**Product:** a passive 10 Gb/s copper direct attach cable with a fixed SFP+ plug at each end.

**Who and why**
- Data-centre technicians link servers to switches in the same or next rack.
- They swap cables by hand in running racks, with the neighbouring ports occupied.

**Business**
- 200,000 cables a year. This is a cheap product, and cost matters at every step.

**Cable**
- Reach at least 2 m; two 100 ±10 ohm pairs.
- Cord at most 3.3 mm thick, able to bend to a 20 mm radius.
- Whole cable at most 100 g.
- At most 0.1 W per end, at 3.3 V.
- 0 to 70 °C, indoors.

**Fit (SFF-8432, SFF-8071; mm)**
- Cage inside: 14 x 8.95. Body: 13.55 ±0.25 x 8.55 ±0.15.
- Stop to nose: 47.5 ±0.2.
- Belly opening from 37.1 forward of the stop, at least 11.9 wide.
- Retention post: 2.65 wide, 2.6 long, 0.4 to 0.75 high. Its rear face is 2.45 to 2.65 from the stop, and it sinks wholly on release.
- Head outside the cage: at most 14 wide, standing out at most 2.1 on the back and 1.4 on the belly.
- Card edge: 9.2 x 1.0 ±0.1, 2.25 ±0.1 below the belly, 3.2 inside the nose, 20 contacts at 0.8 pitch.
- Shield contact on all four sides, 4 to 9 N a side.

**Handling**
- Clicks in; comes out with one hand, without tools or moving a neighbour.
- Release pull at most 10 N.
- Insertion at most 18 N, extraction at most 12.5 N.
- Latched plug and cord hold a 90 N pull.
- A 50 N tug on the release handle breaks nothing.
- At most 60 mm of plug and handle outside the cage, so that the rack door closes.

---

**What the cage leaves me**

The standard fixes the outside of the plug, the card edge and the post. I am free inside the body, in the short head outside the cage and along the cord. Three loads matter: 90 N from cord to post, a 50 N tug on the handle, and the shield springs' pressure, which must not eat up the insertion force. I measure x forward from the stop and z from the plug's back, so the belly is at z = 8.55.

**A thin cord that must still hold 90 N**

Two shielded 32 AWG pairs, laid one on the other, make a core of 1.9 mm. With 0.2 of braid and 0.35 of PVC jacket the cord is 3.0 mm. Going up to 30 AWG scales the core to about 2.4 and the cord to 3.5, over the limit. The price is signal loss: I estimate 11 dB at 5 GHz for 2.5 m, still to be tested. The plugs stay passive. An identity memory drawing under 5 mA at 3.3 V takes less than 0.02 W an end.

I could clamp the jacket between the shells. At a friction of 0.3, 90 N needs 150 N of squeeze from each side, straight onto pairs that must keep their 100 ohm. Instead a brass ferrule goes under the braid, and a soft brass ring crimps the braid onto it. The core passes freely through the 2.0 bore. A hexagonal flange, 4.8 across flats, sits in a pocket shared by both shells. It bears on 6.7 mm² around the 4.1 seat, so 90 N makes 13 MPa, and the hexagon stops twisting. Conductive foam tape on the bare braid, squeezed from 0.7 to 0.5, earths the shield all round.

**A post that holds hard and lets go softly**

The simplest latch is a steel leaf carrying the post. Take one 10 mm long, 4.7 wide and 0.3 thick. Its middle lies 0.45 below the middle of the post's face, and a pull on the cord tries to bring the two into line. That could take up to 0.45 of a 0.6 post. At 0.4 thick, sinking it by 0.7 already takes 10.5 N.

So I use a rocking latch, a bell crank in cast zinc. Its pin is at z = 8.8, almost level with the middle of the post's face, so the holding force hardly turns it. At worst the cage bears on the post's very top, 0.35 above the pin: 90 x 0.35 = 31.5 N mm. Two springs of 0.3 wire, 2.0 outside, with 8 active coils, have a rate of 70,000 x 0.3⁴ / (8 x 1.7³ x 8) = 1.8 N/mm each. Pressed from 6.9 to 5.0 they give 3.4 N apiece, and at a lever of 5.05 they hold the latch up with 34.6 N mm. The usual ±10% on spring force can bring that down to 31.1, too little, so the springs must be stronger. The release has room for it.

The same load at the post's top puts about 130 MPa into the 4.7 x 1.1 tongue: 114 in bending and 17 in tension. Zinc, which yields above 200, bears that. The pin takes 45 N at each leg, 2.5 mm from the middle of the ear. That is 112 N mm. A 1.5 pin would see 340 MPa, but with 0.6 of zinc over the latch's hole the head would stand out 1.65 on the belly, and the latch's rear corner would rise to about 1.8 during release, against 1.4. So the pin is 1.2 thick and sees 660 MPa, which hardened 420 stainless steel bears, as it yields above 1,200. Head and latch stand out 1.3, and 0.4 of zinc covers the latch's hole. If that strip took a leg's 45 N alone, it would see 80 MPa. The latch's rear corner is rounded by 1.3, almost about the pin, so it doesn't rise during release.

A slider on a T-shaped rail at the back of the head draws the latch's legs rearward. They act 9.8 below the pin, so release takes 3.5 N at first and 5 N at the end. After 1.5 mm the legs meet the rear of their windows in the rail, the post has sunk 1.4, and further pull draws the plug out.

**The handle beside the boot**

The handle must get past the cord and stay within one port's width. Two arms run beside the boot to a grip under its rear half, 13.65 wide. The arms are humped. In a stiff plastic, 50 N would put over 200 MPa into each hump (25 N x 8.25 mm on a section 1.4 wide and 2 thick), and they would break. In hard polyurethane, 72 Shore D, they straighten and spring back. They also stretch, by an estimated 3 mm before the latch is free. The elastomer is moulded through two holes in the tail of the glass-filled nylon slider, so nothing needs fastening.

The boot is a softer polyurethane, 70 Shore A, moulded over jacket and crimp ring. Its cone is slotted in two directions in turn.

**Shells with 0.6 cheeks**

The belly opening takes 11.9 of the body's width, and the shield sheet takes 0.2 a side. I make the body 13.65 wide, above the middle of its tolerance, which leaves nose cheeks of 0.6. Folded steel could be that thin, but it can't also form pivot ears, rail, screw bosses and board seat without added pieces. Hot-chamber zinc casting makes them all in one shot, and at 400,000 plugs a year the dies should pay, though I haven't costed them. The mass limit allows zinc: the two plugs come to about 53 g. The top shell carries everything. The bottom shell is a lid held by two M1.6 screws. Both are nickel plated.

If the shells clamped the card, one of 0.95 would rattle and one of 1.05 would hold the lid open. So the FR4 card lies on ledges inside a rim, keyed by two round notches, and the lid stays 0.15 above a 1.0 card. A foam cushion, squeezed from 1.5 to 1.05, keeps it down. The card has four layers and hard gold contacts, which the model leaves out, as it does the memory. A clear polycarbonate former glued over the pairs keeps pull off the solder.

**Springs on four sides**

A U of 0.2 stainless spring strip snaps on from the belly, with twelve fingers on belly and flanks. It leaves the back bare, so a second strip brings six more, and its legs are spot welded under the cover to close a collar. Crests stand 0.45 out, which makes 14.55 across in a 14 cage. Fingers 3.7 from crease to crest, slit 1.5 further, should press with about 6 N on belly and back and 7 N on each flank. At a friction of 0.25 the four sides drag about 6.5 N. Both strips come from progressive dies, with folds of four thicknesses inside radius.

**Putting it together**

1. Strip the cord, slip on the rings, push in the ferrules and crimp.
2. Mould the boots and wind on the gasket tape.
3. Solder the pairs, glue on the formers, pot the joints and program the memories.
4. Lay card and ferrule in the top shell; screw on the lid with its cushion.
5. Slide on the slider with its tab. Drop in springs and latch, and press in the pin.
6. Snap on back spring and cover, weld them, add the label and test.

Cord, screws, tape, resin and electronic parts are bought.

**Check against the brief**

- Reach: met, 2.5 m. Signal and 100 ±10 ohm: to be tested.
- Cord: met, 3.0 mm. Bend to 20 mm: to be tested at the boot.
- Mass: met by calculation, about 83 g.
- Power: met, under 0.02 W an end.
- 0 to 70 °C: to be tested, above all the crimp and the elastomer.
- Body 13.65 x 8.55, stop to nose 47.5: met.
- Belly opening: met. Its rear corners are rounded by 0.5, so if it started at 37.1 it would reach the full width only at 37.6. It starts at 36.6 and has the full width from 37.1. There it is 11.9 just above the rounded edges of its floor, with nothing to spare, so the die must err wide.
- Post: met, 2.65 wide, 2.6 long, 0.6 high (0.65 with the pin's play), 2.55 from the stop, and 0.8 below the belly when released.
- Head width and back: missed by a few hundredths when the slider sits crooked in its play, and by over 1 mm at the end of the grip. Held straight it keeps within both limits, at 13.95 and 2.05 with play. The slider must run closer on its rail, and the tab must taper and rise toward its end and have lower ribs. How much has to be worked out, and the slider may run less freely.
- Head on the belly: met at nominal size, 1.3, and 1.35 with the pin's play, both at rest and during release. Whether the castings keep within the last 0.05 has to be worked out.
- Card edge: 9.2 wide and 3.2 inside the nose, met. The 20 contacts at 0.8 pitch aren't in the model yet and must be drawn before release. Its depth is 2.25 at nominal, but the card rests on its back, so a thickness of 1.0 ±0.1 would use the whole ±0.1. I buy cards at 1.0 ±0.05, which may cost more. That leaves ±0.05 for both castings and the cover together. The depth is met only if they keep to it, with nothing to spare, and may otherwise still be missed at worst: to be tested on the first castings.
- Shield force: estimated at 4.2 to 8.7 N a side over the cage's tolerance; to be tested, as is recovery from being pressed flat.
- Release: met by calculation, 5 N before friction, though the finger travels about 4.5 mm.
- Insertion and extraction: to be tested, since the host connector adds to the drag.
- 90 N: to be tested. The flange holds by calculation. The latch has only a tenth in hand at nominal spring force and may let go with weak springs, so it needs stronger ones first. The crimp is estimated at 130 N.
- 50 N tug: to be tested.
- Outside the cage: met, 50.5 mm at rest and about 55 at release.
- One hand, no tools: met, by a pull on the tab. Without moving a neighbour: open until slider and tab are changed.
- Clicks in: the post has a ramp and springs for it; to be tested.
- Cost: not costed. Dies, bought parts and assembly time have to be added up before release.

I haven't yet put the changes to slider, tab and latch springs into the model that follows. They hold up its release, because they decide whether the plug clears the neighbours and stays latched.

design.py (build123d, millimetres) builds the pieces and their assembly, and ends with product, the parts list, where each made piece names the folder of its shop programs. Its other words: bodies: what moves as one, the first standing still; joins: how the copies of a body hold; joints: a tree, each at 0 in the pose drawn; flexible: thin and springy; stops: copies that meet at the end of a range; loops: pins that close a linkage; springs: their two ends; cables: drawn only; order: each copy with the way it comes from, and how far; show: about six seconds of the product at work; stands: false if it is held, hung or bolted down; mounted: what a wall, door or bench holds; along: threaded on before the wire is fixed; yearly: how many are made in a year; spec: the ratings, loads, sizes and flows of such a product; tools: tool points with their payload.

FILE: design.py
"""10 Gb/s SFP+ direct attach cable: two like plugs on a coiled twinax cord.

Every piece of a plug is drawn in the plug's frame: x runs from the hard stop toward the nose,
z = 0 is the plug's back, and the belly with latch and label faces up.
"""
from math import asin, cos, degrees, radians, sin, tan

from build123d import *


# Faces that meet the SFP+ cage and its connector (SFF-8432, SFF-8071)
body_h, body_l = 8.55, 47.5
body_w = 13.65  # 13.55 +-0.25, taken over the middle so that the cheeks keep 0.6 under the cover
opening_x, opening_w = 36.6, 11.9  # belly opening for the host's connector; past its rounded corners it has the full width from 37.1
post_x, post_l, post_w, post_h = 2.55, 2.6, 2.65, 0.6  # retention post, in the middle of its 2.45 to 2.65; the pin's play lifts it to 0.65
card_edge, card_w, card_t, card_drop = 44.3, 9.2, 1.0, 2.25
back_step, belly_step = 1.9, 1.3

# Sizes that several pieces share; a pair of x values is (rear, front)
wall, corner_r, root_r = 1, 0.5, 0.3
fit, play, slack = 0.05, 0.15, 0.2  # clearances: close, running, and round stamped pieces
outer_draft, inner_draft, least_draft = 1, 2, 0.5
axis_z = 4.3  # the cord's axis

# EMI cover, back spring and label
sheet = 0.2
bend_r = 4 * sheet  # as tight as spring strip bends
cover_x, hem_z = (0.3, 41.7), 0.2
notch_l, notch_w = 9.5, 5.5  # room for the cage's spring tongue
crest_x, finger_root, slit_end = 0.9, 4.6, 6.1
side_fingers, belly_fingers, finger_gap, finger_rise = 4, 2, 0.3, 0.45  # 14.55 across the fingers (SFF-8432)
tip_drop, relief_x, relief_depth = 0.2, 1.2, 0.3  # the tips are turned in, and dip into reliefs of the shells
lance_xs, lance_z, lance = (15, 35.3), 4, 1.7
lance_angle, lance_pocket = 13, 0.5
slot_xs, slot_z, slot_l, slot_w = (7.4, 14, 28), 5.7, 2, 0.7  # the first is clear of the fingers' roots
edge_slots, edge_slot_reach = ((0, 8.7), (12.8, 15.2), (26.8, 29.2)), bend_r + sheet
band_x, band_z, back_w, back_fingers = (slit_end, 9.7), 5.3, 10.4, 6
label_x, label_w, label_t, label_r, label_sink = (10, 35.2), 10.6, 0.05, 0.8, 0.1

# Top shell
head_x, ear_x, ear_y, rim_z, recess_z = -8.5, -5, 5, 8.1, 2.8
cheek_x, cheek_z, tip_z, tip_lean = 46, 7.1, (0.4, 4.7), 0.1
nose_floor, lip_chamfer, cheek_chamfer = 1.3, (0.8, 0.25), (1.2, 0.4)
bay_w, room_x, room_w, board_gap = 11.6, 0.8, 9.4, 0.15
passage_w, passage_h, deck_x = 2.4, 1.7, (-4.7, 1.5)
rail_t, rail_w, rail_neck = 0.85, 11.25, 9.9

# Bottom shell
lid_x, lid_t, deck_z, pocket_wall = -0.2, 1, 5.8, 0.65
pocket_l, pocket_w = 5.7, 5.4
hump_x, hump_w, hump_z = (-8.45, -2.6), 5.4, 8.1  # the pin passes just over it and keeps it down when the cord is pulled aside
stop_x, stop_t, stop_z = (-4.4, -0.1), 0.9, 9.6
dimple_x, dimple_d, dimple_h = 7.4, 1.2, 0.1

# Screws that close the shells
screw_d, screw_pitch, screw_head_d, screw_head_h, cross_l, cross_w = 1.6, 0.35, 2.5, 0.9, 1.6, 0.4
screw_x, screw_y, screw_z, screw_l = 11.6, 3.7, 6.2, 4
boss_d, bore_d, clear_d, tap_depth, drill_depth = 4.2, 2.8, 1.8, 3.7, 4.25

# Latch, pin and springs
pivot_x, pivot_z = -6.75, 8.8  # level with the middle of the post's face, so that a pull on the cord doesn't turn the latch
frame_x, frame_y, frame_t, frame_z, bar_x = -8, 3.5, 1.4, 8.4, (-1.9, -0.4)
frame_r = 1.3  # rounds the rear corner almost about the pin, so that it doesn't rise during release
tongue_l, tongue_w, post_flat, post_tip = 5.3, 4.7, 0.9, 0.4
tongue_t = (1.1, 0.6)  # up to the post, and at the tip
leg_root, toe_x, toe_z, toe_r, toe_play = -4.85, -5.6, -1.2, 0.6, 0.2
pin_d, pin_l, pin_chamfer, entry_hole, latch_hole = 1.2, 13.6, 0.15, 1.25, 1.3  # the shank slips through one ear and the latch
knurl_d, knurl_l, knurl_hole = 1.1, 1.7, 1.05  # only the tip is tight, in the far ear, which lies on the press's anvil
spring_d, spring_wire, spring_free, spring_coils = 2, 0.3, 6.9, 8  # 3.5 to 5 N at the tab
spring_x, spring_z, seat_d, pip_d, pip_h = -1.7, 3.4, 2.2, 1.1, 0.7

# Slider and pull tab
stroke, leg_stop = 1.5, -7.8  # the post has sunk 1.4 when the legs meet the rear of their windows
slider_x, slider_chamfer, skirt_x, foot_z, saddle_z = (-10, -1.4), (3, 1.1), -13.5, 0.5, 4
groove_x, tail_x, tail_w, tail_z, tail_hole = -8.8, -14.5, 10, (-1.3, -0.1), (2, 1.6)
knee_x, arch_x, arch_z, arm_t, arm_r = -16.5, (-22.3, -18), 7.1, 2, 1
grip_x, grip_z, grip_t, grip_r = (-50.5, -34.5), -1.2, 2.1, 5
dish_w, dish_depth = 10.4, 0.9
rib_x, rib_pitch, rib_count, rib_w, rib_flank = -40.3, 4, 3, 1.2, 70
eye_x, eye_l, eye_w = -48.5, 6, 1.3

# Boot
neck_w, neck_h, neck_chamfer = 6.4, 5.8, 1.2
collar_x, collar_d, ring_x, ring_w, ring_depth = (-27, -22.3), 7.4, -23.5, 0.6, 0.3
boot_end, boot_tip_d = -49.5, 4.4
flex_x, flex_pitch, flex_count, flex_w, flex_core = -27.3, 4.3, 5, 0.8, 2.4

# The cord and its ends: the braid lies on the ferrule, under the crimp ring and the gasket; the pairs pass free through its bore
cord_d = 3
core_d, braid_t, jacket_end = 1.9, 0.2, -14
ferrule_x, ferrule_d, ferrule_bore, flange_af, flange_t = (-12.5, -3.4), 2.7, 2, 4.8, 0.8
crimp_x, crimp_t, gasket_t, seat_bore = (-12, -7.2), 0.4, 0.7, 4.1  # the shells squeeze the gasket to 0.5
pair_w, pair_t, pair_y, fan_x, foil_end, bare_x = 1.3, 0.75, 2.4, (7, 13.5, 21), 26, 26.9
wire_d, wire_pitch, pad_x = 0.2, 0.6, (27.5, 29.5)
wire_lands = (-0.5, 0.5, 1.5)  # plus, minus, drain, in pitches
former_x, former_w, former_h, resin_l, resin_h = (22, 25.5), 8.4, 1.7, 4.5, 1.2

# Paddle board
board_x, board_w, shoulder_x = 14.4, 11, 35
key_x, key_r, board_play = 31, 0.8, 0.1
cushion_x, cushion_w, cushion_t = (17, 24), 7, 1.5  # squeezed by 30%

plugs = [Location((0, 0, back_step), (0, 0, -90)), Location((90.5, -15.5, back_step), (0, 0, -109.5))]
lead_in_points = [(2.5, 62, 5), (9, 76.5, 3), (16.5, 87, 2)]
lead_out_points = [(105, 86, 2.5), (114, 70, 3.5), (113.5, 49, 5.5)]
coil_x, coil_y, coil_start, coil_step = 56, 68, 120, -60
coil = [
    (43.5, 2.5), (42.5, 1.5), (40.5, 3.5), (40, 4), (38.5, 1.5), (37.5, 3),
    (40, 2), (39, 1.5), (36, 1.5), (36, 1.5), (35, 1.5), (33.5, 1.5),
    (32, 1.5), (30.5, 2), (33, 3.5), (33, 2.5), (33, 5), (33.5, 5),
    (31.5, 6), (31, 6), (32, 6.5), (34, 7), (35, 7.5), (35.5, 8),
    (36, 7), (34.5, 8), (31.5, 10), (29.5, 11.5), (28, 12.5), (33, 11),
    (33, 9.5), (31.5, 11.5), (30.5, 13.5), (31.5, 14.5), (33.5, 14), (36.5, 11.5),
    (36.5, 10.5), (35.5, 11.5), (34, 12), (34.5, 11.5), (36.5, 12), (41, 11.5),
    (40, 12), (38.5, 13), (39, 14), (39, 13.5), (43.5, 11.5), (44, 9.5),
    (41.5, 9), (42.5, 10), (46, 11.5), (45, 10), (39.5, 8.5), (39.5, 6.5),
    (41.5, 5.5), (43, 5.5), (44, 5), (45, 5), (44.5, 6.5), (44.5, 6),
    (45, 5.5), (47, 3),
]

# Worked out from the sizes above
sides = (1, -1)
half_w, head_top, board_z = body_w / 2, body_h + belly_step, body_h - card_drop - card_t
lid_top, lid_w, tongue_top = body_h - sheet, bay_w - 4 * fit, body_h - fit
spring_l = frame_z - spring_z
screws = [(screw_x, s * screw_y) for s in sides]
springs = [(spring_x, s * frame_y) for s in sides]
tap_drill = screw_d - screw_pitch
flange_x, braid_d = (ferrule_x[1] - flange_t, ferrule_x[1]), ferrule_d + 2 * braid_t
crimp_d, cord_axis = braid_d + 2 * crimp_t, Axis((0, 0, axis_z), (1, 0, 0))
roof_z, land_z = lid_top - lid_t, board_z + card_t + board_gap
seat_y, bend_y, bend_z = half_w - sheet, half_w - sheet - bend_r, lid_top - bend_r
cheek_slope, band_mid = (body_h - cheek_z) / (cheek_x - opening_x), sum(band_x) / 2
lance_seats = [(x, seat_y, lance_z - play) for x in lance_xs] + [(band_mid, seat_y - sheet, lance_z + play)]  # no play at the tips
sink_x, sink_w, sink_r = (label_x[0] - play, label_x[1] + play), label_w + 2 * play, label_r + play
plate_top, skirt_z, toe_front = -rail_t - play, recess_z - play, toe_x + toe_r
swing = round(degrees(asin(stroke / (pivot_z - plate_top))))
slider_underside = [(slider_x[0], -back_step), (slider_x[1] - slider_chamfer[0], -back_step), (slider_x[1], slider_chamfer[1] - back_step)]
tab_underside = [slider_underside[0], (knee_x, -back_step), (arch_x[1], arch_z), (arch_x[0], arch_z), (grip_x[1], grip_z), (grip_x[0], grip_z)]


def plan(x, width, z, ys=(0,), r=0):
    """Rectangles on the level z, from x[0] to x[1], one about each of ys."""
    with BuildSketch(Plane.XY.offset(z)) as sketch:
        with Locations([((x[0] + x[1]) / 2, y) for y in ys]):
            Rectangle(x[1] - x[0], width)
        if r:
            fillet(sketch.vertices(), r)
    return sketch.sketch


def both(y):
    return [s * y for s in sides]


def profile(points, plane=Plane.XZ, rounds=()):
    """A closed outline; rounds lists (corner, radius)."""
    with BuildSketch(plane) as sketch:
        Polygon(*points, align=None)
        for corner, r in rounds:
            fillet(sketch.vertices().sort_by_distance((*corner, 0))[0], r)
    return sketch.sketch


def rod(x, d, mode=Mode.ADD):
    """A cylinder on the cord's axis."""
    with Locations(((x[0] + x[1]) / 2, 0, axis_z)):
        Cylinder(d / 2, x[1] - x[0], rotation=(0, 90, 0), mode=mode)


def room(start):
    """The hollow of a shell, from start to the front wall, round the screw bosses."""
    with BuildSketch(Plane.XY.offset(board_z)) as hollow:
        add(plan((start, opening_x - wall), room_w, 0))
        with Locations([(screw_x, y) for y in both(screw_y + boss_d / 2)]):
            SlotCenterToCenter(boss_d, boss_d, rotation=90, mode=Mode.SUBTRACT)
        fillet(hollow.vertices().filter_by(lambda corner: abs(corner.Y) > room_w / 2 - fit), corner_r)
    return hollow.sketch


def flange(gap=0):
    """The ferrule's hexagon, which keeps the cord from twisting."""
    with BuildSketch(Plane.YZ.offset(flange_x[0])) as hexagon:
        with Locations((0, axis_z)):
            RegularPolygon(flange_af / 2 + gap, 6, major_radius=False)
    return hexagon.sketch


def cord_seat():
    """The seat of crimp ring, gasket and flange, and the pairs' passage, half in each shell"""
    with BuildPart() as seat:
        rod((head_x - wall, flange_x[0]), seat_bore)
        extrude(flange(2 * fit), flange_t + play)
        extrude(plan((flange_x[1], deck_x[1]), passage_w, axis_z), passage_h / 2, both=True)
    return seat.part


def sleeve(x, outside, bore):
    with BuildPart() as tube:
        rod(x, outside)
        rod(x, bore, Mode.SUBTRACT)
    return tube.part


def board_outline():
    with BuildSketch() as outline:
        add(plan((board_x, shoulder_x), board_w, 0))
        add(plan((shoulder_x, card_edge), card_w, 0))
        fillet(outline.vertices().filter_by(lambda v: abs(v.X - shoulder_x) > wall or abs(v.Y) < (card_w + wall) / 2), corner_r)
        with Locations([(key_x, y) for y in both(board_w / 2)]):
            Circle(key_r, mode=Mode.SUBTRACT)
    return outline.sketch


def pin_bore(d, y=0):
    """A hole on the pivot: right across, or through the ear on the side of y."""
    with Locations((pivot_x, y, pivot_z)):
        Cylinder(d / 2, body_w, rotation=(90, 0, 0), mode=Mode.SUBTRACT)


def finger_spans(start, end, count):
    pitch = (end - start + finger_gap) / count
    return [(start + k * pitch, start + (k + 1) * pitch - finger_gap) for k in range(count)]


def finger(face, plane, out=1):
    """Edge view of an EMI finger that rises from this outer face to a round crest."""
    outer = [(x, face + out * h) for x, h in ((slit_end, 0), (finger_root, 0), (crest_x, finger_rise), (cover_x[0], finger_rise - tip_drop))]
    inner = [(x, v - out * sheet) for x, v in outer]
    return profile(outer + inner[::-1], plane, [(outer[2], bend_r + sheet), (inner[2], bend_r)])


def tip_relief(face, plane, out=1, rear=0):
    """Edge view of the room under the fingers' tips."""
    floor = face - out * relief_depth
    return profile([(rear, face), (rear, floor), (cover_x[0], floor), (relief_x, face)], plane)


def folded(x, outside, face, hem):
    """Section at x of a sheet folded to a U: its web on the level face, its walls at +-outside as far as the level hem."""
    with BuildSketch(Plane.YZ.offset(x)) as section:
        with Locations((0, hem)):
            for inset, mode in ((0, Mode.ADD), (sheet, Mode.SUBTRACT)):
                RectangleRounded(2 * (outside - inset), 2 * (abs(face - hem) - inset), bend_r + sheet - inset, mode=mode)
        split(bisect_by=Plane.XZ.offset(-hem), keep=Keep.BOTTOM if face > hem else Keep.TOP)
    return section.sketch


def cut_lance(x, outside, toward):
    """Cuts a lance in the wall at y = outside and bends it in; its tip points up (1) or down (-1)."""
    root, reach = lance_z - toward * lance / 2, lance * sin(radians(lance_angle))
    tip = root + toward * lance * cos(radians(lance_angle))
    with Locations((x, outside, lance_z)):
        Box(lance, lance, lance, mode=Mode.SUBTRACT)
    extrude(profile([(outside, root), (outside - reach, tip), (outside - sheet - reach, tip), (outside - sheet, root)], Plane.YZ.offset(x)), lance / 2, both=True)


def make_top_shell(drilled=True):
    """The channel that carries everything: head with ears and rail, body, and open nose."""
    rear_lean = head_top * tan(radians(outer_draft))
    outline = [(head_x, -rail_t), (0, -rail_t), (0, 0), (cover_x[1], 0), (body_l, tip_z[0]), (body_l - tip_lean, tip_z[1]),
               (cheek_x, cheek_z), (opening_x + corner_r, body_h), (opening_x, body_h),  # the cheeks lead the cover's edge into the cage
               (opening_x, rim_z), (0, rim_z), (0, stop_z), (-stop_t, stop_z), (-stop_t, rim_z),
               (ear_x, rim_z), (ear_x, head_top), (head_x + rear_lean, head_top), (head_x, 0)]
    with BuildPart() as shell:
        extrude(profile(outline, rounds=[(outline[k], corner_r) for k in (6, -3, -2)]), half_w, both=True)
        for s in sides:  # lead-in to the cage
            extrude(profile([(body_l - cheek_chamfer[0], s * half_w), (body_l, s * half_w), (body_l, s * (half_w - cheek_chamfer[1]))], Plane.XY),
                    body_h, both=True, mode=Mode.SUBTRACT)
        # seats of the cover and the back spring, with a pocket for each lance
        extrude(plan((0, cover_x[1] + slack), 2 * sheet, 0, both(half_w)), body_h, mode=Mode.SUBTRACT)
        extrude(plan((0, opening_x + slack), body_w, bend_z), head_top, mode=Mode.SUBTRACT)
        extrude(plan((0, band_x[0]), back_w + 2 * slack, 0), sheet, mode=Mode.SUBTRACT)
        with BuildSketch(Plane.YZ.offset(band_x[0] - slack)):
            Rectangle(body_w, band_z + slack, align=(Align.CENTER, Align.MIN))
            with Locations((0, sheet)):
                RectangleRounded(2 * (seat_y - sheet), body_h, bend_r, align=(Align.CENTER, Align.MIN), mode=Mode.SUBTRACT)
        extrude(amount=band_x[1] - band_x[0] + 2 * slack, mode=Mode.SUBTRACT)
        for x, face, z in lance_seats[:-1]:
            with Locations([(x, y, z) for y in both(face)]):
                Box(lance + 2 * play, 2 * lance_pocket, lance + 2 * play, mode=Mode.SUBTRACT)
        (x, face, z), reach = lance_seats[-1], lance / 2 + play
        for s in sides:  # the back spring's pockets slope with its lances, which leaves a full wall toward the bay
            extrude(profile([(s * face, z - reach), (s * (face - lance_pocket), z - reach), (s * face, z + reach)], Plane.YZ.offset(x)),
                    reach, both=True, mode=Mode.SUBTRACT)
        for s in sides:
            extrude(tip_relief(s * seat_y, Plane.XY, s), body_h, both=True, mode=Mode.SUBTRACT)
        extrude(tip_relief(sheet, Plane.XZ, -1), back_w / 2 + slack, both=True, mode=Mode.SUBTRACT)
        # rail of the slider; its front face is the plug's stop
        extrude(plan((head_x, 0), body_w - rail_w, 0, both(half_w)), -rail_t, mode=Mode.SUBTRACT)
        extrude(plan((head_x, slider_x[1] + 2 * fit), body_w - rail_neck, 0, both(half_w)), recess_z, mode=Mode.SUBTRACT)
        # bay of the bottom shell, and the gap between the ears
        extrude(plan((ear_x, opening_x + wall), bay_w, board_z), head_top, mode=Mode.SUBTRACT)
        extrude(plan((ear_x, deck_x[1]), bay_w, axis_z), wall, mode=Mode.SUBTRACT)
        extrude(plan((head_x - wall, ear_x + wall), 2 * ear_y, axis_z), head_top, taper=-inner_draft, mode=Mode.SUBTRACT)
        # a rim round the board, deeper than the thickest card, locates it and carries the bottom shell
        with BuildSketch(Plane.XY.offset(board_z)):
            add(plan((board_x + wall, opening_x), bay_w, 0))
            add(offset(board_outline(), board_play, kind=Kind.INTERSECTION, mode=Mode.PRIVATE), mode=Mode.SUBTRACT)
        extrude(amount=land_z - board_z)
        # room of the pairs, and the open nose that takes the host's connector
        extrude(room(room_x), wall - board_z, taper=inner_draft, mode=Mode.SUBTRACT)
        extrude(plan((opening_x, body_l + wall), opening_w, nose_floor, r=corner_r), head_top, taper=-least_draft, mode=Mode.SUBTRACT)
        fillet(shell.edges().filter_by_position(Axis.Z, wall - fit, wall + fit).filter_by(Plane.XY), root_r)
        extrude(plan((opening_x - 2 * wall, opening_x + wall), room_w - 2 * corner_r, board_z), -board_gap, mode=Mode.SUBTRACT)
        fillet(shell.edges().filter_by_position(Axis.Z, nose_floor - fit, nose_floor + fit).filter_by(Plane.XY).sort_by(Axis.X)[:-1], root_r)
        lip = [(body_l, nose_floor), (body_l - lip_chamfer[0], nose_floor), (body_l, nose_floor - lip_chamfer[1])]
        extrude(profile(lip), opening_w / 2 - corner_r, both=True, mode=Mode.SUBTRACT)
        # slots of the latch's legs; their windows in the rail stop the latch at rest and at full stroke
        extrude(plan((head_x - wall, deck_x[0]), frame_t, 0, both(frame_y)), axis_z, taper=-outer_draft, mode=Mode.SUBTRACT)
        extrude(plan((leg_stop, toe_front), frame_t, 0, both(frame_y)), -rail_t, mode=Mode.SUBTRACT)
        add(cord_seat(), mode=Mode.SUBTRACT)
        with Locations([(x, y, axis_z) for x, y in springs]):
            Hole(seat_d / 2, axis_z - spring_z)
        if drilled:
            pin_bore(knurl_hole)
            pin_bore(entry_hole, half_w)
            with Locations([(x, y, board_z) for x, y in screws]):
                Hole(screw_d / 2, tap_depth)
                Hole(tap_drill / 2, drill_depth)
    return shell.part

def make_bottom_shell():
    """The lid on the belly side; it lands on the top shell at head, screws and nose, and shuts board and ferrule in."""
    with BuildPart() as shell:
        # lid, whose skirts stand over the board's edges
        extrude(plan((lid_x, opening_x), lid_w, land_z), lid_top - land_z)
        extrude(plan((lid_x, board_x - 4 * fit), lid_w, board_z), land_z - board_z)
        extrude(room(pocket_l + pocket_wall), roof_z - board_z, taper=inner_draft, mode=Mode.SUBTRACT)
        fillet(shell.edges().filter_by_position(Axis.Z, roof_z - fit, roof_z + fit).filter_by(Plane.XY), root_r)
        extrude(plan((opening_x - 2 * wall, opening_x), room_w - 2 * corner_r, land_z), board_gap, mode=Mode.SUBTRACT)
        # room for the label's recess and the fingers' tips
        extrude(plan((notch_l, sink_x[1] + 2 * slack), lid_w, lid_top), -label_sink, mode=Mode.SUBTRACT)
        extrude(tip_relief(lid_top, Plane.XZ, rear=lid_x), half_w, both=True, mode=Mode.SUBTRACT)
        # pocket of the tongue, and the pad that fills the cover's notch
        extrude(plan((lid_x, pocket_l + pocket_wall), pocket_w + 2 * pocket_wall, deck_z), -pocket_wall)
        extrude(plan((pocket_l, notch_l - slack), notch_w - 2 * slack, lid_top), sheet)
        extrude(plan((lid_x, pocket_l), pocket_w, deck_z), body_h, mode=Mode.SUBTRACT)
        fillet(shell.edges().filter_by_position(Axis.Z, deck_z - fit, deck_z + fit).filter_by(Plane.XY).sort_by(Axis.X)[1:], root_r)
        # head: a deck that laps under the lid, the hump over the ferrule, and two ribs that run into the lid and brace both
        extrude(plan((deck_x[0] + 2 * fit, deck_x[1] - 2 * fit), lid_w, axis_z), deck_z - axis_z)
        extrude(plan(hump_x, hump_w, axis_z), hump_z - axis_z, taper=outer_draft)
        extrude(plan(stop_x, stop_t, deck_z, both((lid_w - stop_t) / 2)), stop_z - deck_z, taper=outer_draft)
        add(cord_seat(), mode=Mode.SUBTRACT)
        with Locations((dimple_x, 0, body_h)):
            Hole(dimple_d / 2, dimple_h)
        with Locations([(x, y, deck_z) for x, y in springs]):
            Hole(seat_d / 2 + 2 * fit, deck_z - axis_z)
        with Locations([(x, y, lid_top) for x, y in screws]):
            CounterBoreHole(clear_d / 2, bore_d / 2, lid_top - screw_z)
    return shell.part

def make_latch(drilled=True):
    """A bell crank: the tab draws its legs back, and the tongue with the post sinks."""
    leg_l = frame_z - toe_z + toe_r
    with BuildPart() as latch:
        # legs
        with BuildSketch(Plane.XZ):
            Polygon((frame_x, frame_z), (toe_x - toe_r, toe_z), (toe_front, toe_z), (toe_front, 0), (leg_root, frame_z), align=None)
            with Locations((toe_x, toe_z)):
                Circle(toe_r)
        extrude(amount=half_w, both=True)
        extrude(plan((frame_x - wall, 0), frame_t, frame_z, both(frame_y)), -leg_l - fit, taper=outer_draft, mode=Mode.INTERSECT)
        # frame
        extrude(plan((frame_x, bar_x[1]), frame_t, frame_z, both(frame_y)), head_top - frame_z)
        extrude(plan(bar_x, 2 * frame_y, frame_z), head_top - frame_z)
        fillet(latch.edges().filter_by(Axis.Y).group_by(Axis.Z)[-1].group_by(Axis.X)[0], frame_r)
        # tongue, its gusset, and the post (SFF-8432 retention post)
        extrude(profile([(bar_x[0], tongue_top - tongue_t[0]), (post_x, tongue_top - tongue_t[0]), (tongue_l, tongue_top - tongue_t[1]),
                         (tongue_l, tongue_top), (bar_x[0], tongue_top)]), tongue_w / 2, both=True)
        extrude(profile([(bar_x[1], tongue_top), (bar_x[1] + root_r, tongue_top), (bar_x[1], tongue_top + corner_r)]), tongue_w / 2, both=True)
        post_end, post_top = post_x + post_l, body_h + post_h
        extrude(profile([(post_x, -post_w / 2), (post_end, -post_tip / 2), (post_end, post_tip / 2), (post_x, post_w / 2)],
                        Plane.XY.offset(tongue_top)), post_top - tongue_top)
        extrude(profile([(post_x + post_flat, post_top), (post_end, tongue_top), (post_end, post_top)]), post_w, both=True, mode=Mode.SUBTRACT)
        # pips that centre the springs
        with Locations([(x, y, frame_z - pip_h / 2) for x, y in springs]):
            Cylinder(pip_d / 2, pip_h)
        if drilled:
            pin_bore(latch_hole)
    return latch.part


def rail_groove():
    with BuildSketch(Plane.YZ.offset(groove_x)) as groove:
        with Locations((0, -rail_t / 2)):
            RectangleRounded(rail_w + 2 * play, rail_t + 2 * play, root_r)
    return groove.sketch


def draft_flanks(gap_x):
    """Trims slider or tab to their common outline, and opens the gap between its two sides as far back as gap_x."""
    with BuildSketch(Plane.XY.offset(-back_step)) as outline:
        add(plan((grip_x[0], 0), body_w, 0))
        fillet(outline.vertices().group_by(Axis.X)[0], grip_r)
    extrude(outline.sketch, body_w, taper=outer_draft, mode=Mode.INTERSECT)
    extrude(plan((gap_x, wall), rail_neck + 2 * play, -back_step, r=corner_r), body_w, taper=-outer_draft, mode=Mode.SUBTRACT)


def make_slider():
    """Runs on the head's rail and draws the latch's toes back; they keep it captive."""
    with BuildPart() as slider:
        extrude(profile(slider_underside + [(slider_x[1], skirt_z), (slider_x[0], skirt_z)]), half_w, both=True)
        draft_flanks(tail_x)
        # the plate under the rail, the end wall, and the tail that the tab is moulded through
        extrude(plan(slider_x, body_w - 2 * corner_r, -back_step), slider_chamfer[1])
        extrude(plan((slider_x[0], groove_x), body_w - 2 * corner_r, plate_top), foot_z - plate_top)
        with BuildSketch(Plane.XY.offset(tail_z[0])):
            add(plan((tail_x, groove_x), tail_w, 0, r=corner_r))
            with Locations([((tail_x + slider_x[0]) / 2, y) for y in both(tail_w / 4)]):
                SlotOverall(*tail_hole, rotation=90, mode=Mode.SUBTRACT)
        extrude(amount=tail_z[1] - tail_z[0])
        # groove for the rail and holes for the latch's toes
        extrude(rail_groove(), -groove_x, taper=-least_draft, mode=Mode.SUBTRACT)
        extrude(plan((toe_x - toe_r - toe_play, toe_front), frame_t + 2 * play, -back_step, both(frame_y), r=toe_play), back_step, mode=Mode.SUBTRACT)
    return slider.part


def make_pull_tab():
    """A foot on the slider's tail, two arched arms beside the boot, and a ribbed grip; of hard elastomer, so that the arms spring back from a hard pull."""
    under = tab_underside
    over = [(grip_x[0], grip_z + grip_t), (grip_x[1], grip_z + grip_t), (arch_x[0] - arm_t / 3, arch_z + arm_t),
            (arch_x[1] + arm_t, arch_z + arm_t), (knee_x + arm_t, foot_z), (skirt_x, foot_z), (slider_x[0], skirt_z)]
    bends = [(p, arm_r) for p in under[1:5]] + [(p, 2 * arm_r) for p in over[2:4]] + [(over[4], corner_r)]
    saddle_x = knee_x + (arch_x[1] - knee_x) * (saddle_z + back_step) / (arch_z + back_step)
    foot = [*under[:2], (saddle_x, saddle_z), (saddle_x + wall, saddle_z), (knee_x + wall, foot_z), (slider_x[0], foot_z)]
    with BuildPart() as tab:
        extrude(profile(under + over, rounds=bends), half_w, both=True)
        with BuildSketch(Plane.XZ):
            with Locations((rib_x, grip_z)), GridLocations(rib_pitch, 0, rib_count, 1):
                Trapezoid(rib_w, back_step + grip_z, rib_flank, rotation=180, align=(Align.CENTER, Align.MIN))
        extrude(amount=half_w, both=True)
        # two arms, joined by the grip and by the foot with its saddle
        draft_flanks(grip_x[1])
        extrude(profile(foot, rounds=[(foot[1], arm_r), (foot[4], corner_r)]), half_w - corner_r, both=True)
        rod((arch_x[1], skirt_x), collar_d + 2 * play, Mode.SUBTRACT)
        add(make_slider(), mode=Mode.SUBTRACT)
        # the grip's dish and eye
        with BuildSketch(Plane.YZ.offset(grip_x[0])):
            with BuildLine():
                rim = [(y, grip_z + grip_t) for y in both(dish_w / 2)]
                SagittaArc(*rim, dish_depth)
                Line(*rim)
            make_face()
        extrude(amount=grip_x[1] - grip_x[0], dir=(1, 0, 0), mode=Mode.SUBTRACT)
        with BuildSketch(Plane.XY.offset(grip_z)):
            with Locations((eye_x, 0)):
                SlotOverall(eye_l, eye_w, rotation=90)
        extrude(amount=grip_t, mode=Mode.SUBTRACT)
    return tab.part


def make_emi_cover():
    """A folded sheet over belly and sides, whose fingers press on the cage."""
    with BuildPart() as cover:
        # the folded channel
        extrude(folded(slit_end, half_w, body_h, hem_z), cover_x[1] - slit_end)
        # it follows the cheeks beyond the belly opening
        extrude(profile([(opening_x, body_h), (opening_x, bend_z - sheet), (cover_x[1], bend_z - sheet - cheek_slope * (cover_x[1] - opening_x)),
                         (cover_x[1], body_h)]), half_w, both=True, mode=Mode.SUBTRACT)
        extrude(plan((0, notch_l), notch_w, bend_z, r=sheet), wall, mode=Mode.SUBTRACT)
        for x in edge_slots:
            extrude(plan(x, 2 * edge_slot_reach, body_h - edge_slot_reach, both(half_w)), wall, mode=Mode.SUBTRACT)
        with BuildSketch(Plane.XZ):
            with Locations([(x, slot_z) for x in slot_xs]):
                SlotOverall(slot_l, slot_w)
        extrude(amount=half_w, both=True, mode=Mode.SUBTRACT)
        # the label's recess
        for face, mode in ((lid_top, Mode.ADD), (body_h, Mode.SUBTRACT)):
            extrude(plan(sink_x, sink_w, face - label_sink, r=sink_r), label_sink, taper=-45, mode=mode)
        split(bisect_by=Plane.XZ, keep=Keep.BOTTOM)
        # lances that snap into the top shell
        for x in lance_xs:
            cut_lance(x, half_w, 1)
        # EMI fingers
        for z0, z1 in finger_spans(hem_z, body_h - edge_slot_reach, side_fingers):
            extrude(finger(half_w, Plane.XY.offset((z0 + z1) / 2)), (z1 - z0) / 2, both=True)
        for y0, y1 in finger_spans(notch_w / 2, half_w - edge_slot_reach, belly_fingers):
            extrude(finger(body_h, Plane.XZ.offset(-(y0 + y1) / 2)), (y1 - y0) / 2, both=True)
        mirror(about=Plane.XZ)
    return cover.part


def make_back_spring():
    """Like fingers on the fourth side; laser spot welds through the cover's hems close both to a collar, whose walls can't bow"""
    with BuildPart() as spring:
        extrude(folded(band_x[0], seat_y, 0, band_z), band_x[1] - band_x[0])
        split(bisect_by=Plane.XZ, keep=Keep.BOTTOM)
        cut_lance(band_mid, seat_y, -1)
        mirror(about=Plane.XZ)
        for y0, y1 in finger_spans(-back_w / 2, back_w / 2, back_fingers):
            extrude(finger(0, Plane.XZ.offset(-(y0 + y1) / 2), -1), (y1 - y0) / 2, both=True)
    return spring.part


def make_label():
    with BuildPart() as label:
        extrude(plan(label_x, label_w, body_h - label_sink, r=label_r), label_t)
    return label.part


def flare(start, t):
    """Half outline of what lies within t over the cord's core and, beyond the jacket, over the ferrule."""
    line = [(start, core_d / 2 + t), (jacket_end, core_d / 2 + t), (ferrule_x[0], ferrule_d / 2 + t), (flange_x[0], ferrule_d / 2 + t)]
    return profile([(start, 0), *line, (flange_x[0], 0)], Plane.XY.offset(axis_z))


def crimped_end(start=boot_end):
    """Jacket, braid and crimp ring, as the boot's mould takes them."""
    with BuildPart() as end:
        revolve(flare(start, braid_t), cord_axis)
        rod((start, jacket_end), cord_d)
        rod(crimp_x, crimp_d)
    return end.part


def make_boot():
    """Strain relief, moulded over jacket and crimp ring, and keyed in the waist between them."""
    collar_r, ring = collar_d / 2, (ring_x + ring_w / 2, ring_x - ring_w / 2)
    outline = [(collar_x[1], 0), (collar_x[1], collar_r), (ring[0], collar_r), (ring[0], collar_r - ring_depth), (ring[1], collar_r - ring_depth),
               (ring[1], collar_r), (collar_x[0], collar_r), (boot_end, boot_tip_d / 2), (boot_end, 0)]
    with BuildPart() as boot:
        revolve(profile(outline, Plane.XY.offset(axis_z), [(outline[1], ring_depth), (outline[-2], ring_depth)]), cord_axis)
        with BuildSketch(Plane.YZ.offset(collar_x[1])) as neck:
            with Locations((0, axis_z)):
                Rectangle(neck_w, neck_h)
            chamfer(neck.vertices(), neck_chamfer)
        extrude(amount=head_x - play - collar_x[1])
        # slots that let it bend: above and below, then at both sides, in turn
        out = (flex_core + collar_d) / 2
        for k in range(flex_count):
            x = flex_x - k * flex_pitch
            with Locations([(x, 0, axis_z + z) for z in both(out)]):
                Box(flex_w, collar_d, collar_d, mode=Mode.SUBTRACT)
            with Locations([(x - flex_pitch / 2, y, axis_z) for y in both(out)]):
                Box(flex_w, collar_d, collar_d, mode=Mode.SUBTRACT)
        add(crimped_end(), mode=Mode.SUBTRACT)
    return boot.part


def make_ferrule():
    """Pushed under the braid, it keeps the crimp off the pairs, and its flange takes the cord's pull to the shells"""
    with BuildPart() as ferrule:
        rod(ferrule_x, ferrule_d)
        chamfer(ferrule.faces().sort_by(Axis.X)[0].edges(), play)
        extrude(flange(), flange_t)
        rod(ferrule_x, ferrule_bore, Mode.SUBTRACT)
    return ferrule.part


def make_crimp_ring():
    """Passes over the jacket and is crimped on the braid where the boot will cover it; the crimp's flats are left off"""
    return sleeve(crimp_x, crimp_d, braid_d)


def make_braid_gasket():
    """A turn of conductive foam tape on the bare braid, which both shells squeeze all round"""
    return sleeve((crimp_x[1], flange_x[0]), braid_d + 2 * gasket_t, braid_d)


def make_paddle_board():
    with BuildPart() as board:
        extrude(board_outline(), card_t)
    return board.part


def make_board_cushion():
    """Stuck under the lid, it keeps a card of 0.95 to 1.05 on its ledges"""
    with BuildPart() as cushion:
        extrude(plan(cushion_x, cushion_w, roof_z, r=corner_r), -cushion_t)
    return cushion.part


def make_pair_former():
    """Glued over both pairs and onto the board, so that the solder takes no pull"""
    with BuildPart() as former:
        extrude(plan(former_x, former_w, board_z, r=corner_r), -former_h, taper=outer_draft)
        extrude(plan(former_x, pair_w + slack, board_z, both(pair_y)), -pair_t - slack / 2, mode=Mode.SUBTRACT)
    return former.part


def make_joint_resin():
    """A bead that pots the bare wires and their solder joints"""
    with BuildPart() as resin:
        extrude(plan((former_x[1], former_x[1] + resin_l), former_w, board_z), -resin_h)
        fillet(resin.edges().group_by(Axis.Z)[0].sort_by(Axis.X)[1:], corner_r)
        add([make_pair(side) for side in sides], mode=Mode.SUBTRACT)
    return resin.part


def pin_outline():
    """(radius, length) from the pin's driven end to its tip."""
    r, tip, end, c = pin_d / 2, knurl_d / 2, pin_l / 2, pin_chamfer
    return [(0, -end), (r - c, -end), (r, c - end), (r, end - knurl_l - c), (tip, end - knurl_l), (tip, end - c), (tip - c, end), (0, end)]


def make_pivot_pin():
    """Hardened; the knurl on its stepped tip is drawn plain"""
    with BuildPart() as pin:
        revolve(profile(pin_outline()), Axis.Z)
    return pin.part


def make_latch_spring():
    with BuildPart() as spring:
        with BuildSketch():
            Circle(spring_d / 2)
            Circle(spring_d / 2 - spring_wire, mode=Mode.SUBTRACT)
        extrude(amount=spring_l)
    return spring.part


def make_screw():
    with BuildPart() as screw:
        Cylinder(screw_head_d / 2, screw_head_h, align=(Align.CENTER, Align.CENTER, Align.MIN))
        fillet(screw.edges().group_by(Axis.Z)[-1], screw_head_h * 0.35)
        with Locations((0, 0, screw_head_h)):
            for angle in (0, 90):
                Box(cross_l, cross_w, 1.5 * screw_head_h, rotation=(0, 0, angle), mode=Mode.SUBTRACT)
        Cylinder(screw_d / 2, screw_l, align=(Align.CENTER, Align.CENTER, Align.MAX))
        chamfer(screw.edges().group_by(Axis.Z)[0], screw_pitch * 0.6)
    return screw.part


def make_pair(side):
    """A foil-wrapped pair. The two lie one on the other in the cord and fan out to their pads; the insulation stands out past the foil."""
    stack, y, z = axis_z + side * pair_t / 2, side * pair_y, board_z - pair_t / 2
    route = [(boot_end, 0, stack), (fan_x[0], 0, stack), (fan_x[1], side * (pair_w + fit) / 2, stack), (fan_x[2], y, z), (foil_end, y, z)]
    # (x, pitches outward, height): the drain leaves the valley between the conductors and crosses the insulation
    wires = [[(bare_x, lands, z)] for lands in wire_lands[:2]]
    wires += [[(foil_end, 0, z - 1.3 * wire_d), ((foil_end + bare_x) / 2, 0.5, z - 2.2 * wire_d), (bare_x, wire_lands[2], z - wire_d)]]
    with BuildPart() as pair:
        for x, *centre in route:
            with BuildSketch(Plane.YZ.offset(x)):
                with Locations(tuple(centre)):
                    SlotOverall(pair_w, pair_t)
        loft(ruled=True)
        with BuildSketch(Plane.YZ.offset(foil_end)):
            with Locations((y, z)):
                SlotOverall(2 * wire_pitch, wire_pitch)
        extrude(amount=bare_x - foil_end)
        for wire, lands in zip(wires, wire_lands):
            for x, pitches, height in wire + [(x, lands, board_z - wire_d / 2) for x in pad_x]:
                with BuildSketch(Plane.YZ.offset(x)):
                    with Locations((y + side * pitches * wire_pitch, height)):
                        Circle(wire_d / 2)
            loft(ruled=True)
    return pair.part


def make_braid():
    """The cord's overall shield: it leaves the jacket and is drawn over the ferrule, up to the flange."""
    with BuildPart() as braid:
        revolve(flare(boot_end, braid_t) - flare(boot_end, 0), cord_axis)
    return braid.part


def make_cord_end():
    """The jacket where the boot grips it."""
    return sleeve((boot_end, jacket_end), cord_d, core_d + 2 * braid_t)


def at(plug, x, y, z):
    return tuple((plug * Pos(x, y, z)).position)


def way(plug, x, y, z):
    return tuple(Vector(at(plug, x, y, z)) - plug.position)


def cord_run():
    """Points and headings of the cord from one boot, round the coil, to the other."""
    turns = [(coil_x + r * cos(a := radians(coil_start + k * coil_step)), coil_y + r * sin(a), z) for k, (r, z) in enumerate(coil)]
    first, last = (at(plug, boot_end, 0, axis_z) for plug in plugs)
    run = Spline(first, *lead_in_points, *turns, *lead_out_points, last,
                 tangents=(way(plugs[0], -1, 0, 0), way(plugs[1], 1, 0, 0)), tangent_scalars=(1, 1))
    steps = 2 * len(coil)
    return [["cable", tuple(run @ (k / steps)), tuple(run % (k / steps))] for k in range(steps + 1)]

if __name__ == "__main__":
    top_shell, bottom_shell, cover, label = make_top_shell(), make_bottom_shell(), make_emi_cover(), make_label()
    latch, pin, spring = make_latch(), make_pivot_pin(), make_latch_spring()
    slider, pull_tab, back_spring = make_slider(), make_pull_tab(), make_back_spring()
    boot, ferrule, board, former = make_boot(), make_ferrule(), make_paddle_board(), make_pair_former()
    screw, cushion, resin = make_screw(), make_board_cushion(), make_joint_resin()
    braid, crimp_ring, gasket = make_braid(), make_crimp_ring(), make_braid_gasket()
    cord_end, send_pair, receive_pair = make_cord_end(), make_pair(-1), make_pair(1)
    assembly = Compound(children=[
        *[plug * cord_end for plug in plugs],  # Cord end
        *[plug * braid for plug in plugs],  # Braid
        *[plug * send_pair for plug in plugs],  # Send pair
        *[plug * receive_pair for plug in plugs],  # Receive pair
        *[plug * ferrule for plug in plugs],  # Ferrule
        *[plug * crimp_ring for plug in plugs],  # Crimp ring
        *[plug * gasket for plug in plugs],  # Braid gasket
        *[plug * boot for plug in plugs],  # Boot
        *[plug * Pos(0, 0, board_z) * board for plug in plugs],  # Paddle board
        *[plug * former for plug in plugs],  # Pair former
        *[plug * resin for plug in plugs],  # Joint resin
        *[plug * top_shell for plug in plugs],  # Top shell
        *[plug * bottom_shell for plug in plugs],  # Bottom shell
        *[plug * cushion for plug in plugs],  # Board cushion
        *[plug * Pos(x, y, screw_z) * screw for plug in plugs for x, y in screws],  # Screw
        *[plug * slider for plug in plugs],  # Slider
        *[plug * pull_tab for plug in plugs],  # Pull tab
        *[plug * Pos(x, y, spring_z) * spring for plug in plugs for x, y in springs],  # Latch spring
        *[plug * latch for plug in plugs],  # Latch
        *[plug * Pos(pivot_x, 0, pivot_z) * Rot(90, 0, 0) * pin for plug in plugs],  # Pivot pin
        *[plug * back_spring for plug in plugs],  # Back spring
        *[plug * cover for plug in plugs],  # EMI cover
        *[plug * label for plug in plugs],  # Label
    ])

numbered = list(enumerate(plugs, 1))
twinax = "twinax cable, 2 shielded pairs 32 AWG, 100 ohm, tinned copper braid, PVC jacket 3 mm"
orange = "#b83a1a plastic"
up, down = [0, 0, 1], [0, 0, -1]


def plug_steps(n, plug):
    return [
        {"put": [f"Cord end-{n}"], "from": up, "travel": 10},
        {"put": [f"Braid-{n}"], "from": way(plug, 1, 0, 0), "travel": 40},  # stripped out of the cord
        {"put": [f"Crimp ring-{n}"], "from": way(plug, -1, 0, 0), "travel": 45},
        {"put": [f"Ferrule-{n}"], "from": way(plug, 1, 0, 0), "travel": 15},
        {"put": [f"Boot-{n}"], "from": way(plug, -1, 0, 0), "travel": 45},  # moulded in place
        {"put": [f"Braid gasket-{n}"], "in_place": "wound"},
        *[{"put": [f"{pair} pair-{n}"], "from": way(plug, 1, 0, 0), "travel": 50} for pair in ("Send", "Receive")],  # stripped out of the cord
        {"put": [f"Paddle board-{n}"], "from": up, "travel": 10},
        {"put": [f"Pair former-{n}"], "from": down, "travel": 10},
        {"put": [f"Joint resin-{n}"], "in_place": "poured"},
        {"put": [f"Top shell-{n}"], "from": down, "travel": 15},
        {"group": f"lid {n}", "steps": [{"put": [f"Bottom shell-{n}"]}, {"put": [f"Board cushion-{n}"], "from": down, "travel": 6}]},
        {"put": [f"@lid {n}"], "from": up, "travel": 12},
        {"put": [f"Screw-{2 * n - 1}", f"Screw-{2 * n}"], "from": up, "travel": 10},
        {"group": f"tab {n}", "steps": [
            {"put": [f"Slider-{n}"]}, {"put": [f"Pull tab-{n}"], "from": way(plug, -1, 0, 0), "travel": 10}]},  # moulded in place
        {"put": [f"@tab {n}"], "path": [way(plug, -10, 0, 0), [0, 0, -15]]},
        {"put": [f"Latch spring-{2 * n - 1}", f"Latch spring-{2 * n}"], "from": up, "travel": 10},
        {"put": [f"Latch-{n}"], "from": up, "travel": 15},
        {"put": [f"Pivot pin-{n}"], "from": way(plug, 0, 1, 0), "travel": 15},
        {"put": [f"Back spring-{n}"], "from": down, "travel": 10},
        {"put": [f"EMI cover-{n}"], "from": up, "travel": 12},
        {"put": [f"Label-{n}"], "from": up, "travel": 5},
    ]


product = {
    "name": "10G SFP+ direct attach cable",
    "yearly": 200000,

    "pieces": {
        "Top shell": {"folder": "top_shell", "material": "zinc", "finish": "nickel"},
        "Bottom shell": {"folder": "bottom_shell", "material": "zinc", "finish": "nickel"},
        "Latch": {"folder": "latch", "material": "zinc", "finish": "nickel"},
        "Slider": {"folder": "slider", "material": "PA6-GF30 V0", "finish": "black plastic"},
        "Pull tab": {"folder": "pull_tab", "material": "TPU", "finish": "black plastic"},  # 72 Shore D
        "EMI cover": {"folder": "emi_cover", "material": "stainless spring steel 301", "finish": "stainless steel", "flexible": True},
        "Back spring": {"folder": "back_spring", "material": "stainless spring steel 301", "finish": "stainless steel", "flexible": True},
        "Label": {"folder": "label", "material": "PET", "finish": "white plastic"},
        "Boot": {"folder": "boot", "material": "TPU", "finish": "black rubber"},  # 70 Shore A; it bonds to the PVC jacket
        "Ferrule": {"folder": "ferrule", "material": "brass C260", "finish": "nickel"},
        "Crimp ring": {"folder": "crimp_ring", "material": "brass C260", "finish": "nickel"},
        "Board cushion": {"folder": "board_cushion", "material": "foam", "finish": "black rubber"},  # urethane foam, adhesive on one face
        "Paddle board": {"folder": "paddle_board", "material": "FR4", "finish": "green plastic"},  # 1.0 +-0.05 thick
        "Pair former": {"folder": "pair_former", "material": "PC V0", "finish": "clear"},
        "Pivot pin": {"folder": "pivot_pin", "material": "stainless steel 420", "finish": "stainless steel"},
        "Latch spring": {"folder": "latch_spring", "material": "stainless steel 304", "finish": "stainless steel"},
        "Screw": {"bought": "precision screw M1.6 x 4, head 2.5, cross recess no. 0, stainless, with locking patch", "material": "stainless steel 304",
                  "finish": "stainless steel", "threads": [{"male": True, "d": screw_d, "pitch": screw_pitch, "from": [0, 0, 0], "to": [0, 0, -screw_l]}]},
        "Braid gasket": {"bought": "conductive foam tape 3 x 0.7, nickel on copper, with conductive adhesive", "material": "foam", "finish": "grey rubber", "grams": 0.01},
        "Joint resin": {"bought": "UV-curing acrylic resin", "material": "acrylic", "finish": "clear", "grams": 0.05},
        # Ends, braid, pairs and coil are one cord: each plug's send pair is the other's receive pair
        "Cord end": {"bought": twinax, "material": "PVC", "finish": orange, "grams": 0.15},
        "Braid": {"bought": twinax, "material": "copper", "finish": "tin", "grams": 0.25},
        "Send pair": {"bought": twinax, "material": "copper", "finish": "#3f8fd0 plastic", "grams": 0.1},
        "Receive pair": {"bought": twinax, "material": "copper", "finish": "#3f8fd0 plastic", "grams": 0.1},
    },
    "bodies": {"cable": ["Top shell-1"], **{f"tab {n}": [f"Slider-{n}", f"Pull tab-{n}"] for n, _ in numbered},
               **{f"rocker {n}": [f"Latch-{n}"] for n, _ in numbered}},
    "joins": [join for n, _ in numbered for join in (
        [f"Crimp ring-{n}", f"Braid-{n}", "crimp"], [f"Braid-{n}", f"Ferrule-{n}", "crimp"], [f"Braid gasket-{n}", f"Braid-{n}", "glue"],
        [f"Boot-{n}", f"Cord end-{n}", "overmould"], [f"Boot-{n}", f"Crimp ring-{n}", "overmould"],
        [f"Send pair-{n}", f"Paddle board-{n}", "solder"], [f"Receive pair-{n}", f"Paddle board-{n}", "solder"],
        *[[f"{holder}-{n}", f"{piece}-{n}", "glue"] for holder in ("Pair former", "Joint resin") for piece in ("Paddle board", "Send pair", "Receive pair")],
        [f"Board cushion-{n}", f"Bottom shell-{n}", "glue"], [f"EMI cover-{n}", f"Back spring-{n}", "weld"],
        [f"Pull tab-{n}", f"Slider-{n}", "overmould"], [f"Pivot pin-{n}", f"Top shell-{n}", "press"],
        [f"Back spring-{n}", f"Top shell-{n}", "snap"], [f"EMI cover-{n}", f"Top shell-{n}", "snap"], [f"Label-{n}", f"EMI cover-{n}", "glue"])],
    "joints": [joint for n, plug in numbered for joint in (
        {"name": f"pull {n}", "type": "slide", "on": "cable", "moves": f"tab {n}", "at": at(plug, toe_x, 0, toe_z), "axis": way(plug, -1, 0, 0),
         "range": [0, stroke]},
        {"name": f"latch {n}", "type": "hinge", "on": "cable", "moves": f"rocker {n}", "at": at(plug, pivot_x, 0, pivot_z), "axis": way(plug, 0, 1, 0),
         "range": [0, swing]})],
    # The front edges of the slider's holes ride on the legs, which the springs keep against them
    "loops": [{"between": [f"rocker {n}", f"tab {n}"], "type": "slot", "along": up, "at": at(plug, toe_front, 0, plate_top), "axis": way(plug, 0, 1, 0)}
              for n, plug in numbered],
    "cables": [{"d": cord_d, "finish": orange, "through": cord_run()}],
    "stops": [{"joint": f"latch {n}", "at": end, "between": [f"Latch-{n}", f"Top shell-{n}"]} for n, _ in numbered for end in (0, swing)],
    "springs": [{"copy": f"Latch spring-{2 * n - 1 + k}", "from": ["cable", at(plug, x, y, spring_z)], "to": [f"rocker {n}", at(plug, x, y, frame_z)]}
                for n, plug in numbered for k, (x, y) in enumerate(springs)],
    "order": [step for n, plug in numbered for step in plug_steps(n, plug)],
    "show": [{"move": {f"pull {n}": to for n in pulled}, "seconds": 1} for pulled in ([1], [2], [1, 2]) for to in (stroke, 0)],
    "stands": False,
    "mounted": [f"Top shell-{n}" for n, _ in numbered],  # in service each plug is held by its cage
    "spec": {
        "mates": [["Top shell-1", "SFP module"], ["Top shell-2", "SFP module"]],
        "swap": {"pull": way(plugs[0], -1, 0, 0), "grip": "Pull tab-1", "release": "pull 1", "tools": False},  # the other plug likewise
        "work": [{"drive": f"pull {n}", "by": "finger", "out": f"latch {n}", "travel": swing} for n, _ in numbered],
        "loads": [load for n, plug in numbered for load in (  # retention at post and cord; a firm pull on the tab, where 12.5 frees the plug
            {"on": f"Latch-{n}", "newtons": 90, "way": way(plug, 1, 0, 0), "at": at(plug, post_x, 0, body_h + post_h / 2)},
            {"on": f"Braid-{n}", "newtons": 90, "way": way(plug, -1, 0, 0), "at": at(plug, boot_end, 0, axis_z)},
            {"on": f"Pull tab-{n}", "newtons": 50, "way": way(plug, -1, 0, 0), "at": at(plug, rib_x, 0, grip_z)})],
        "volts": 3.3, "watts": 0.04,
        "grams": 53,  # the two plugs; with the 2.5 m of cord between them it is about 83
    },
}
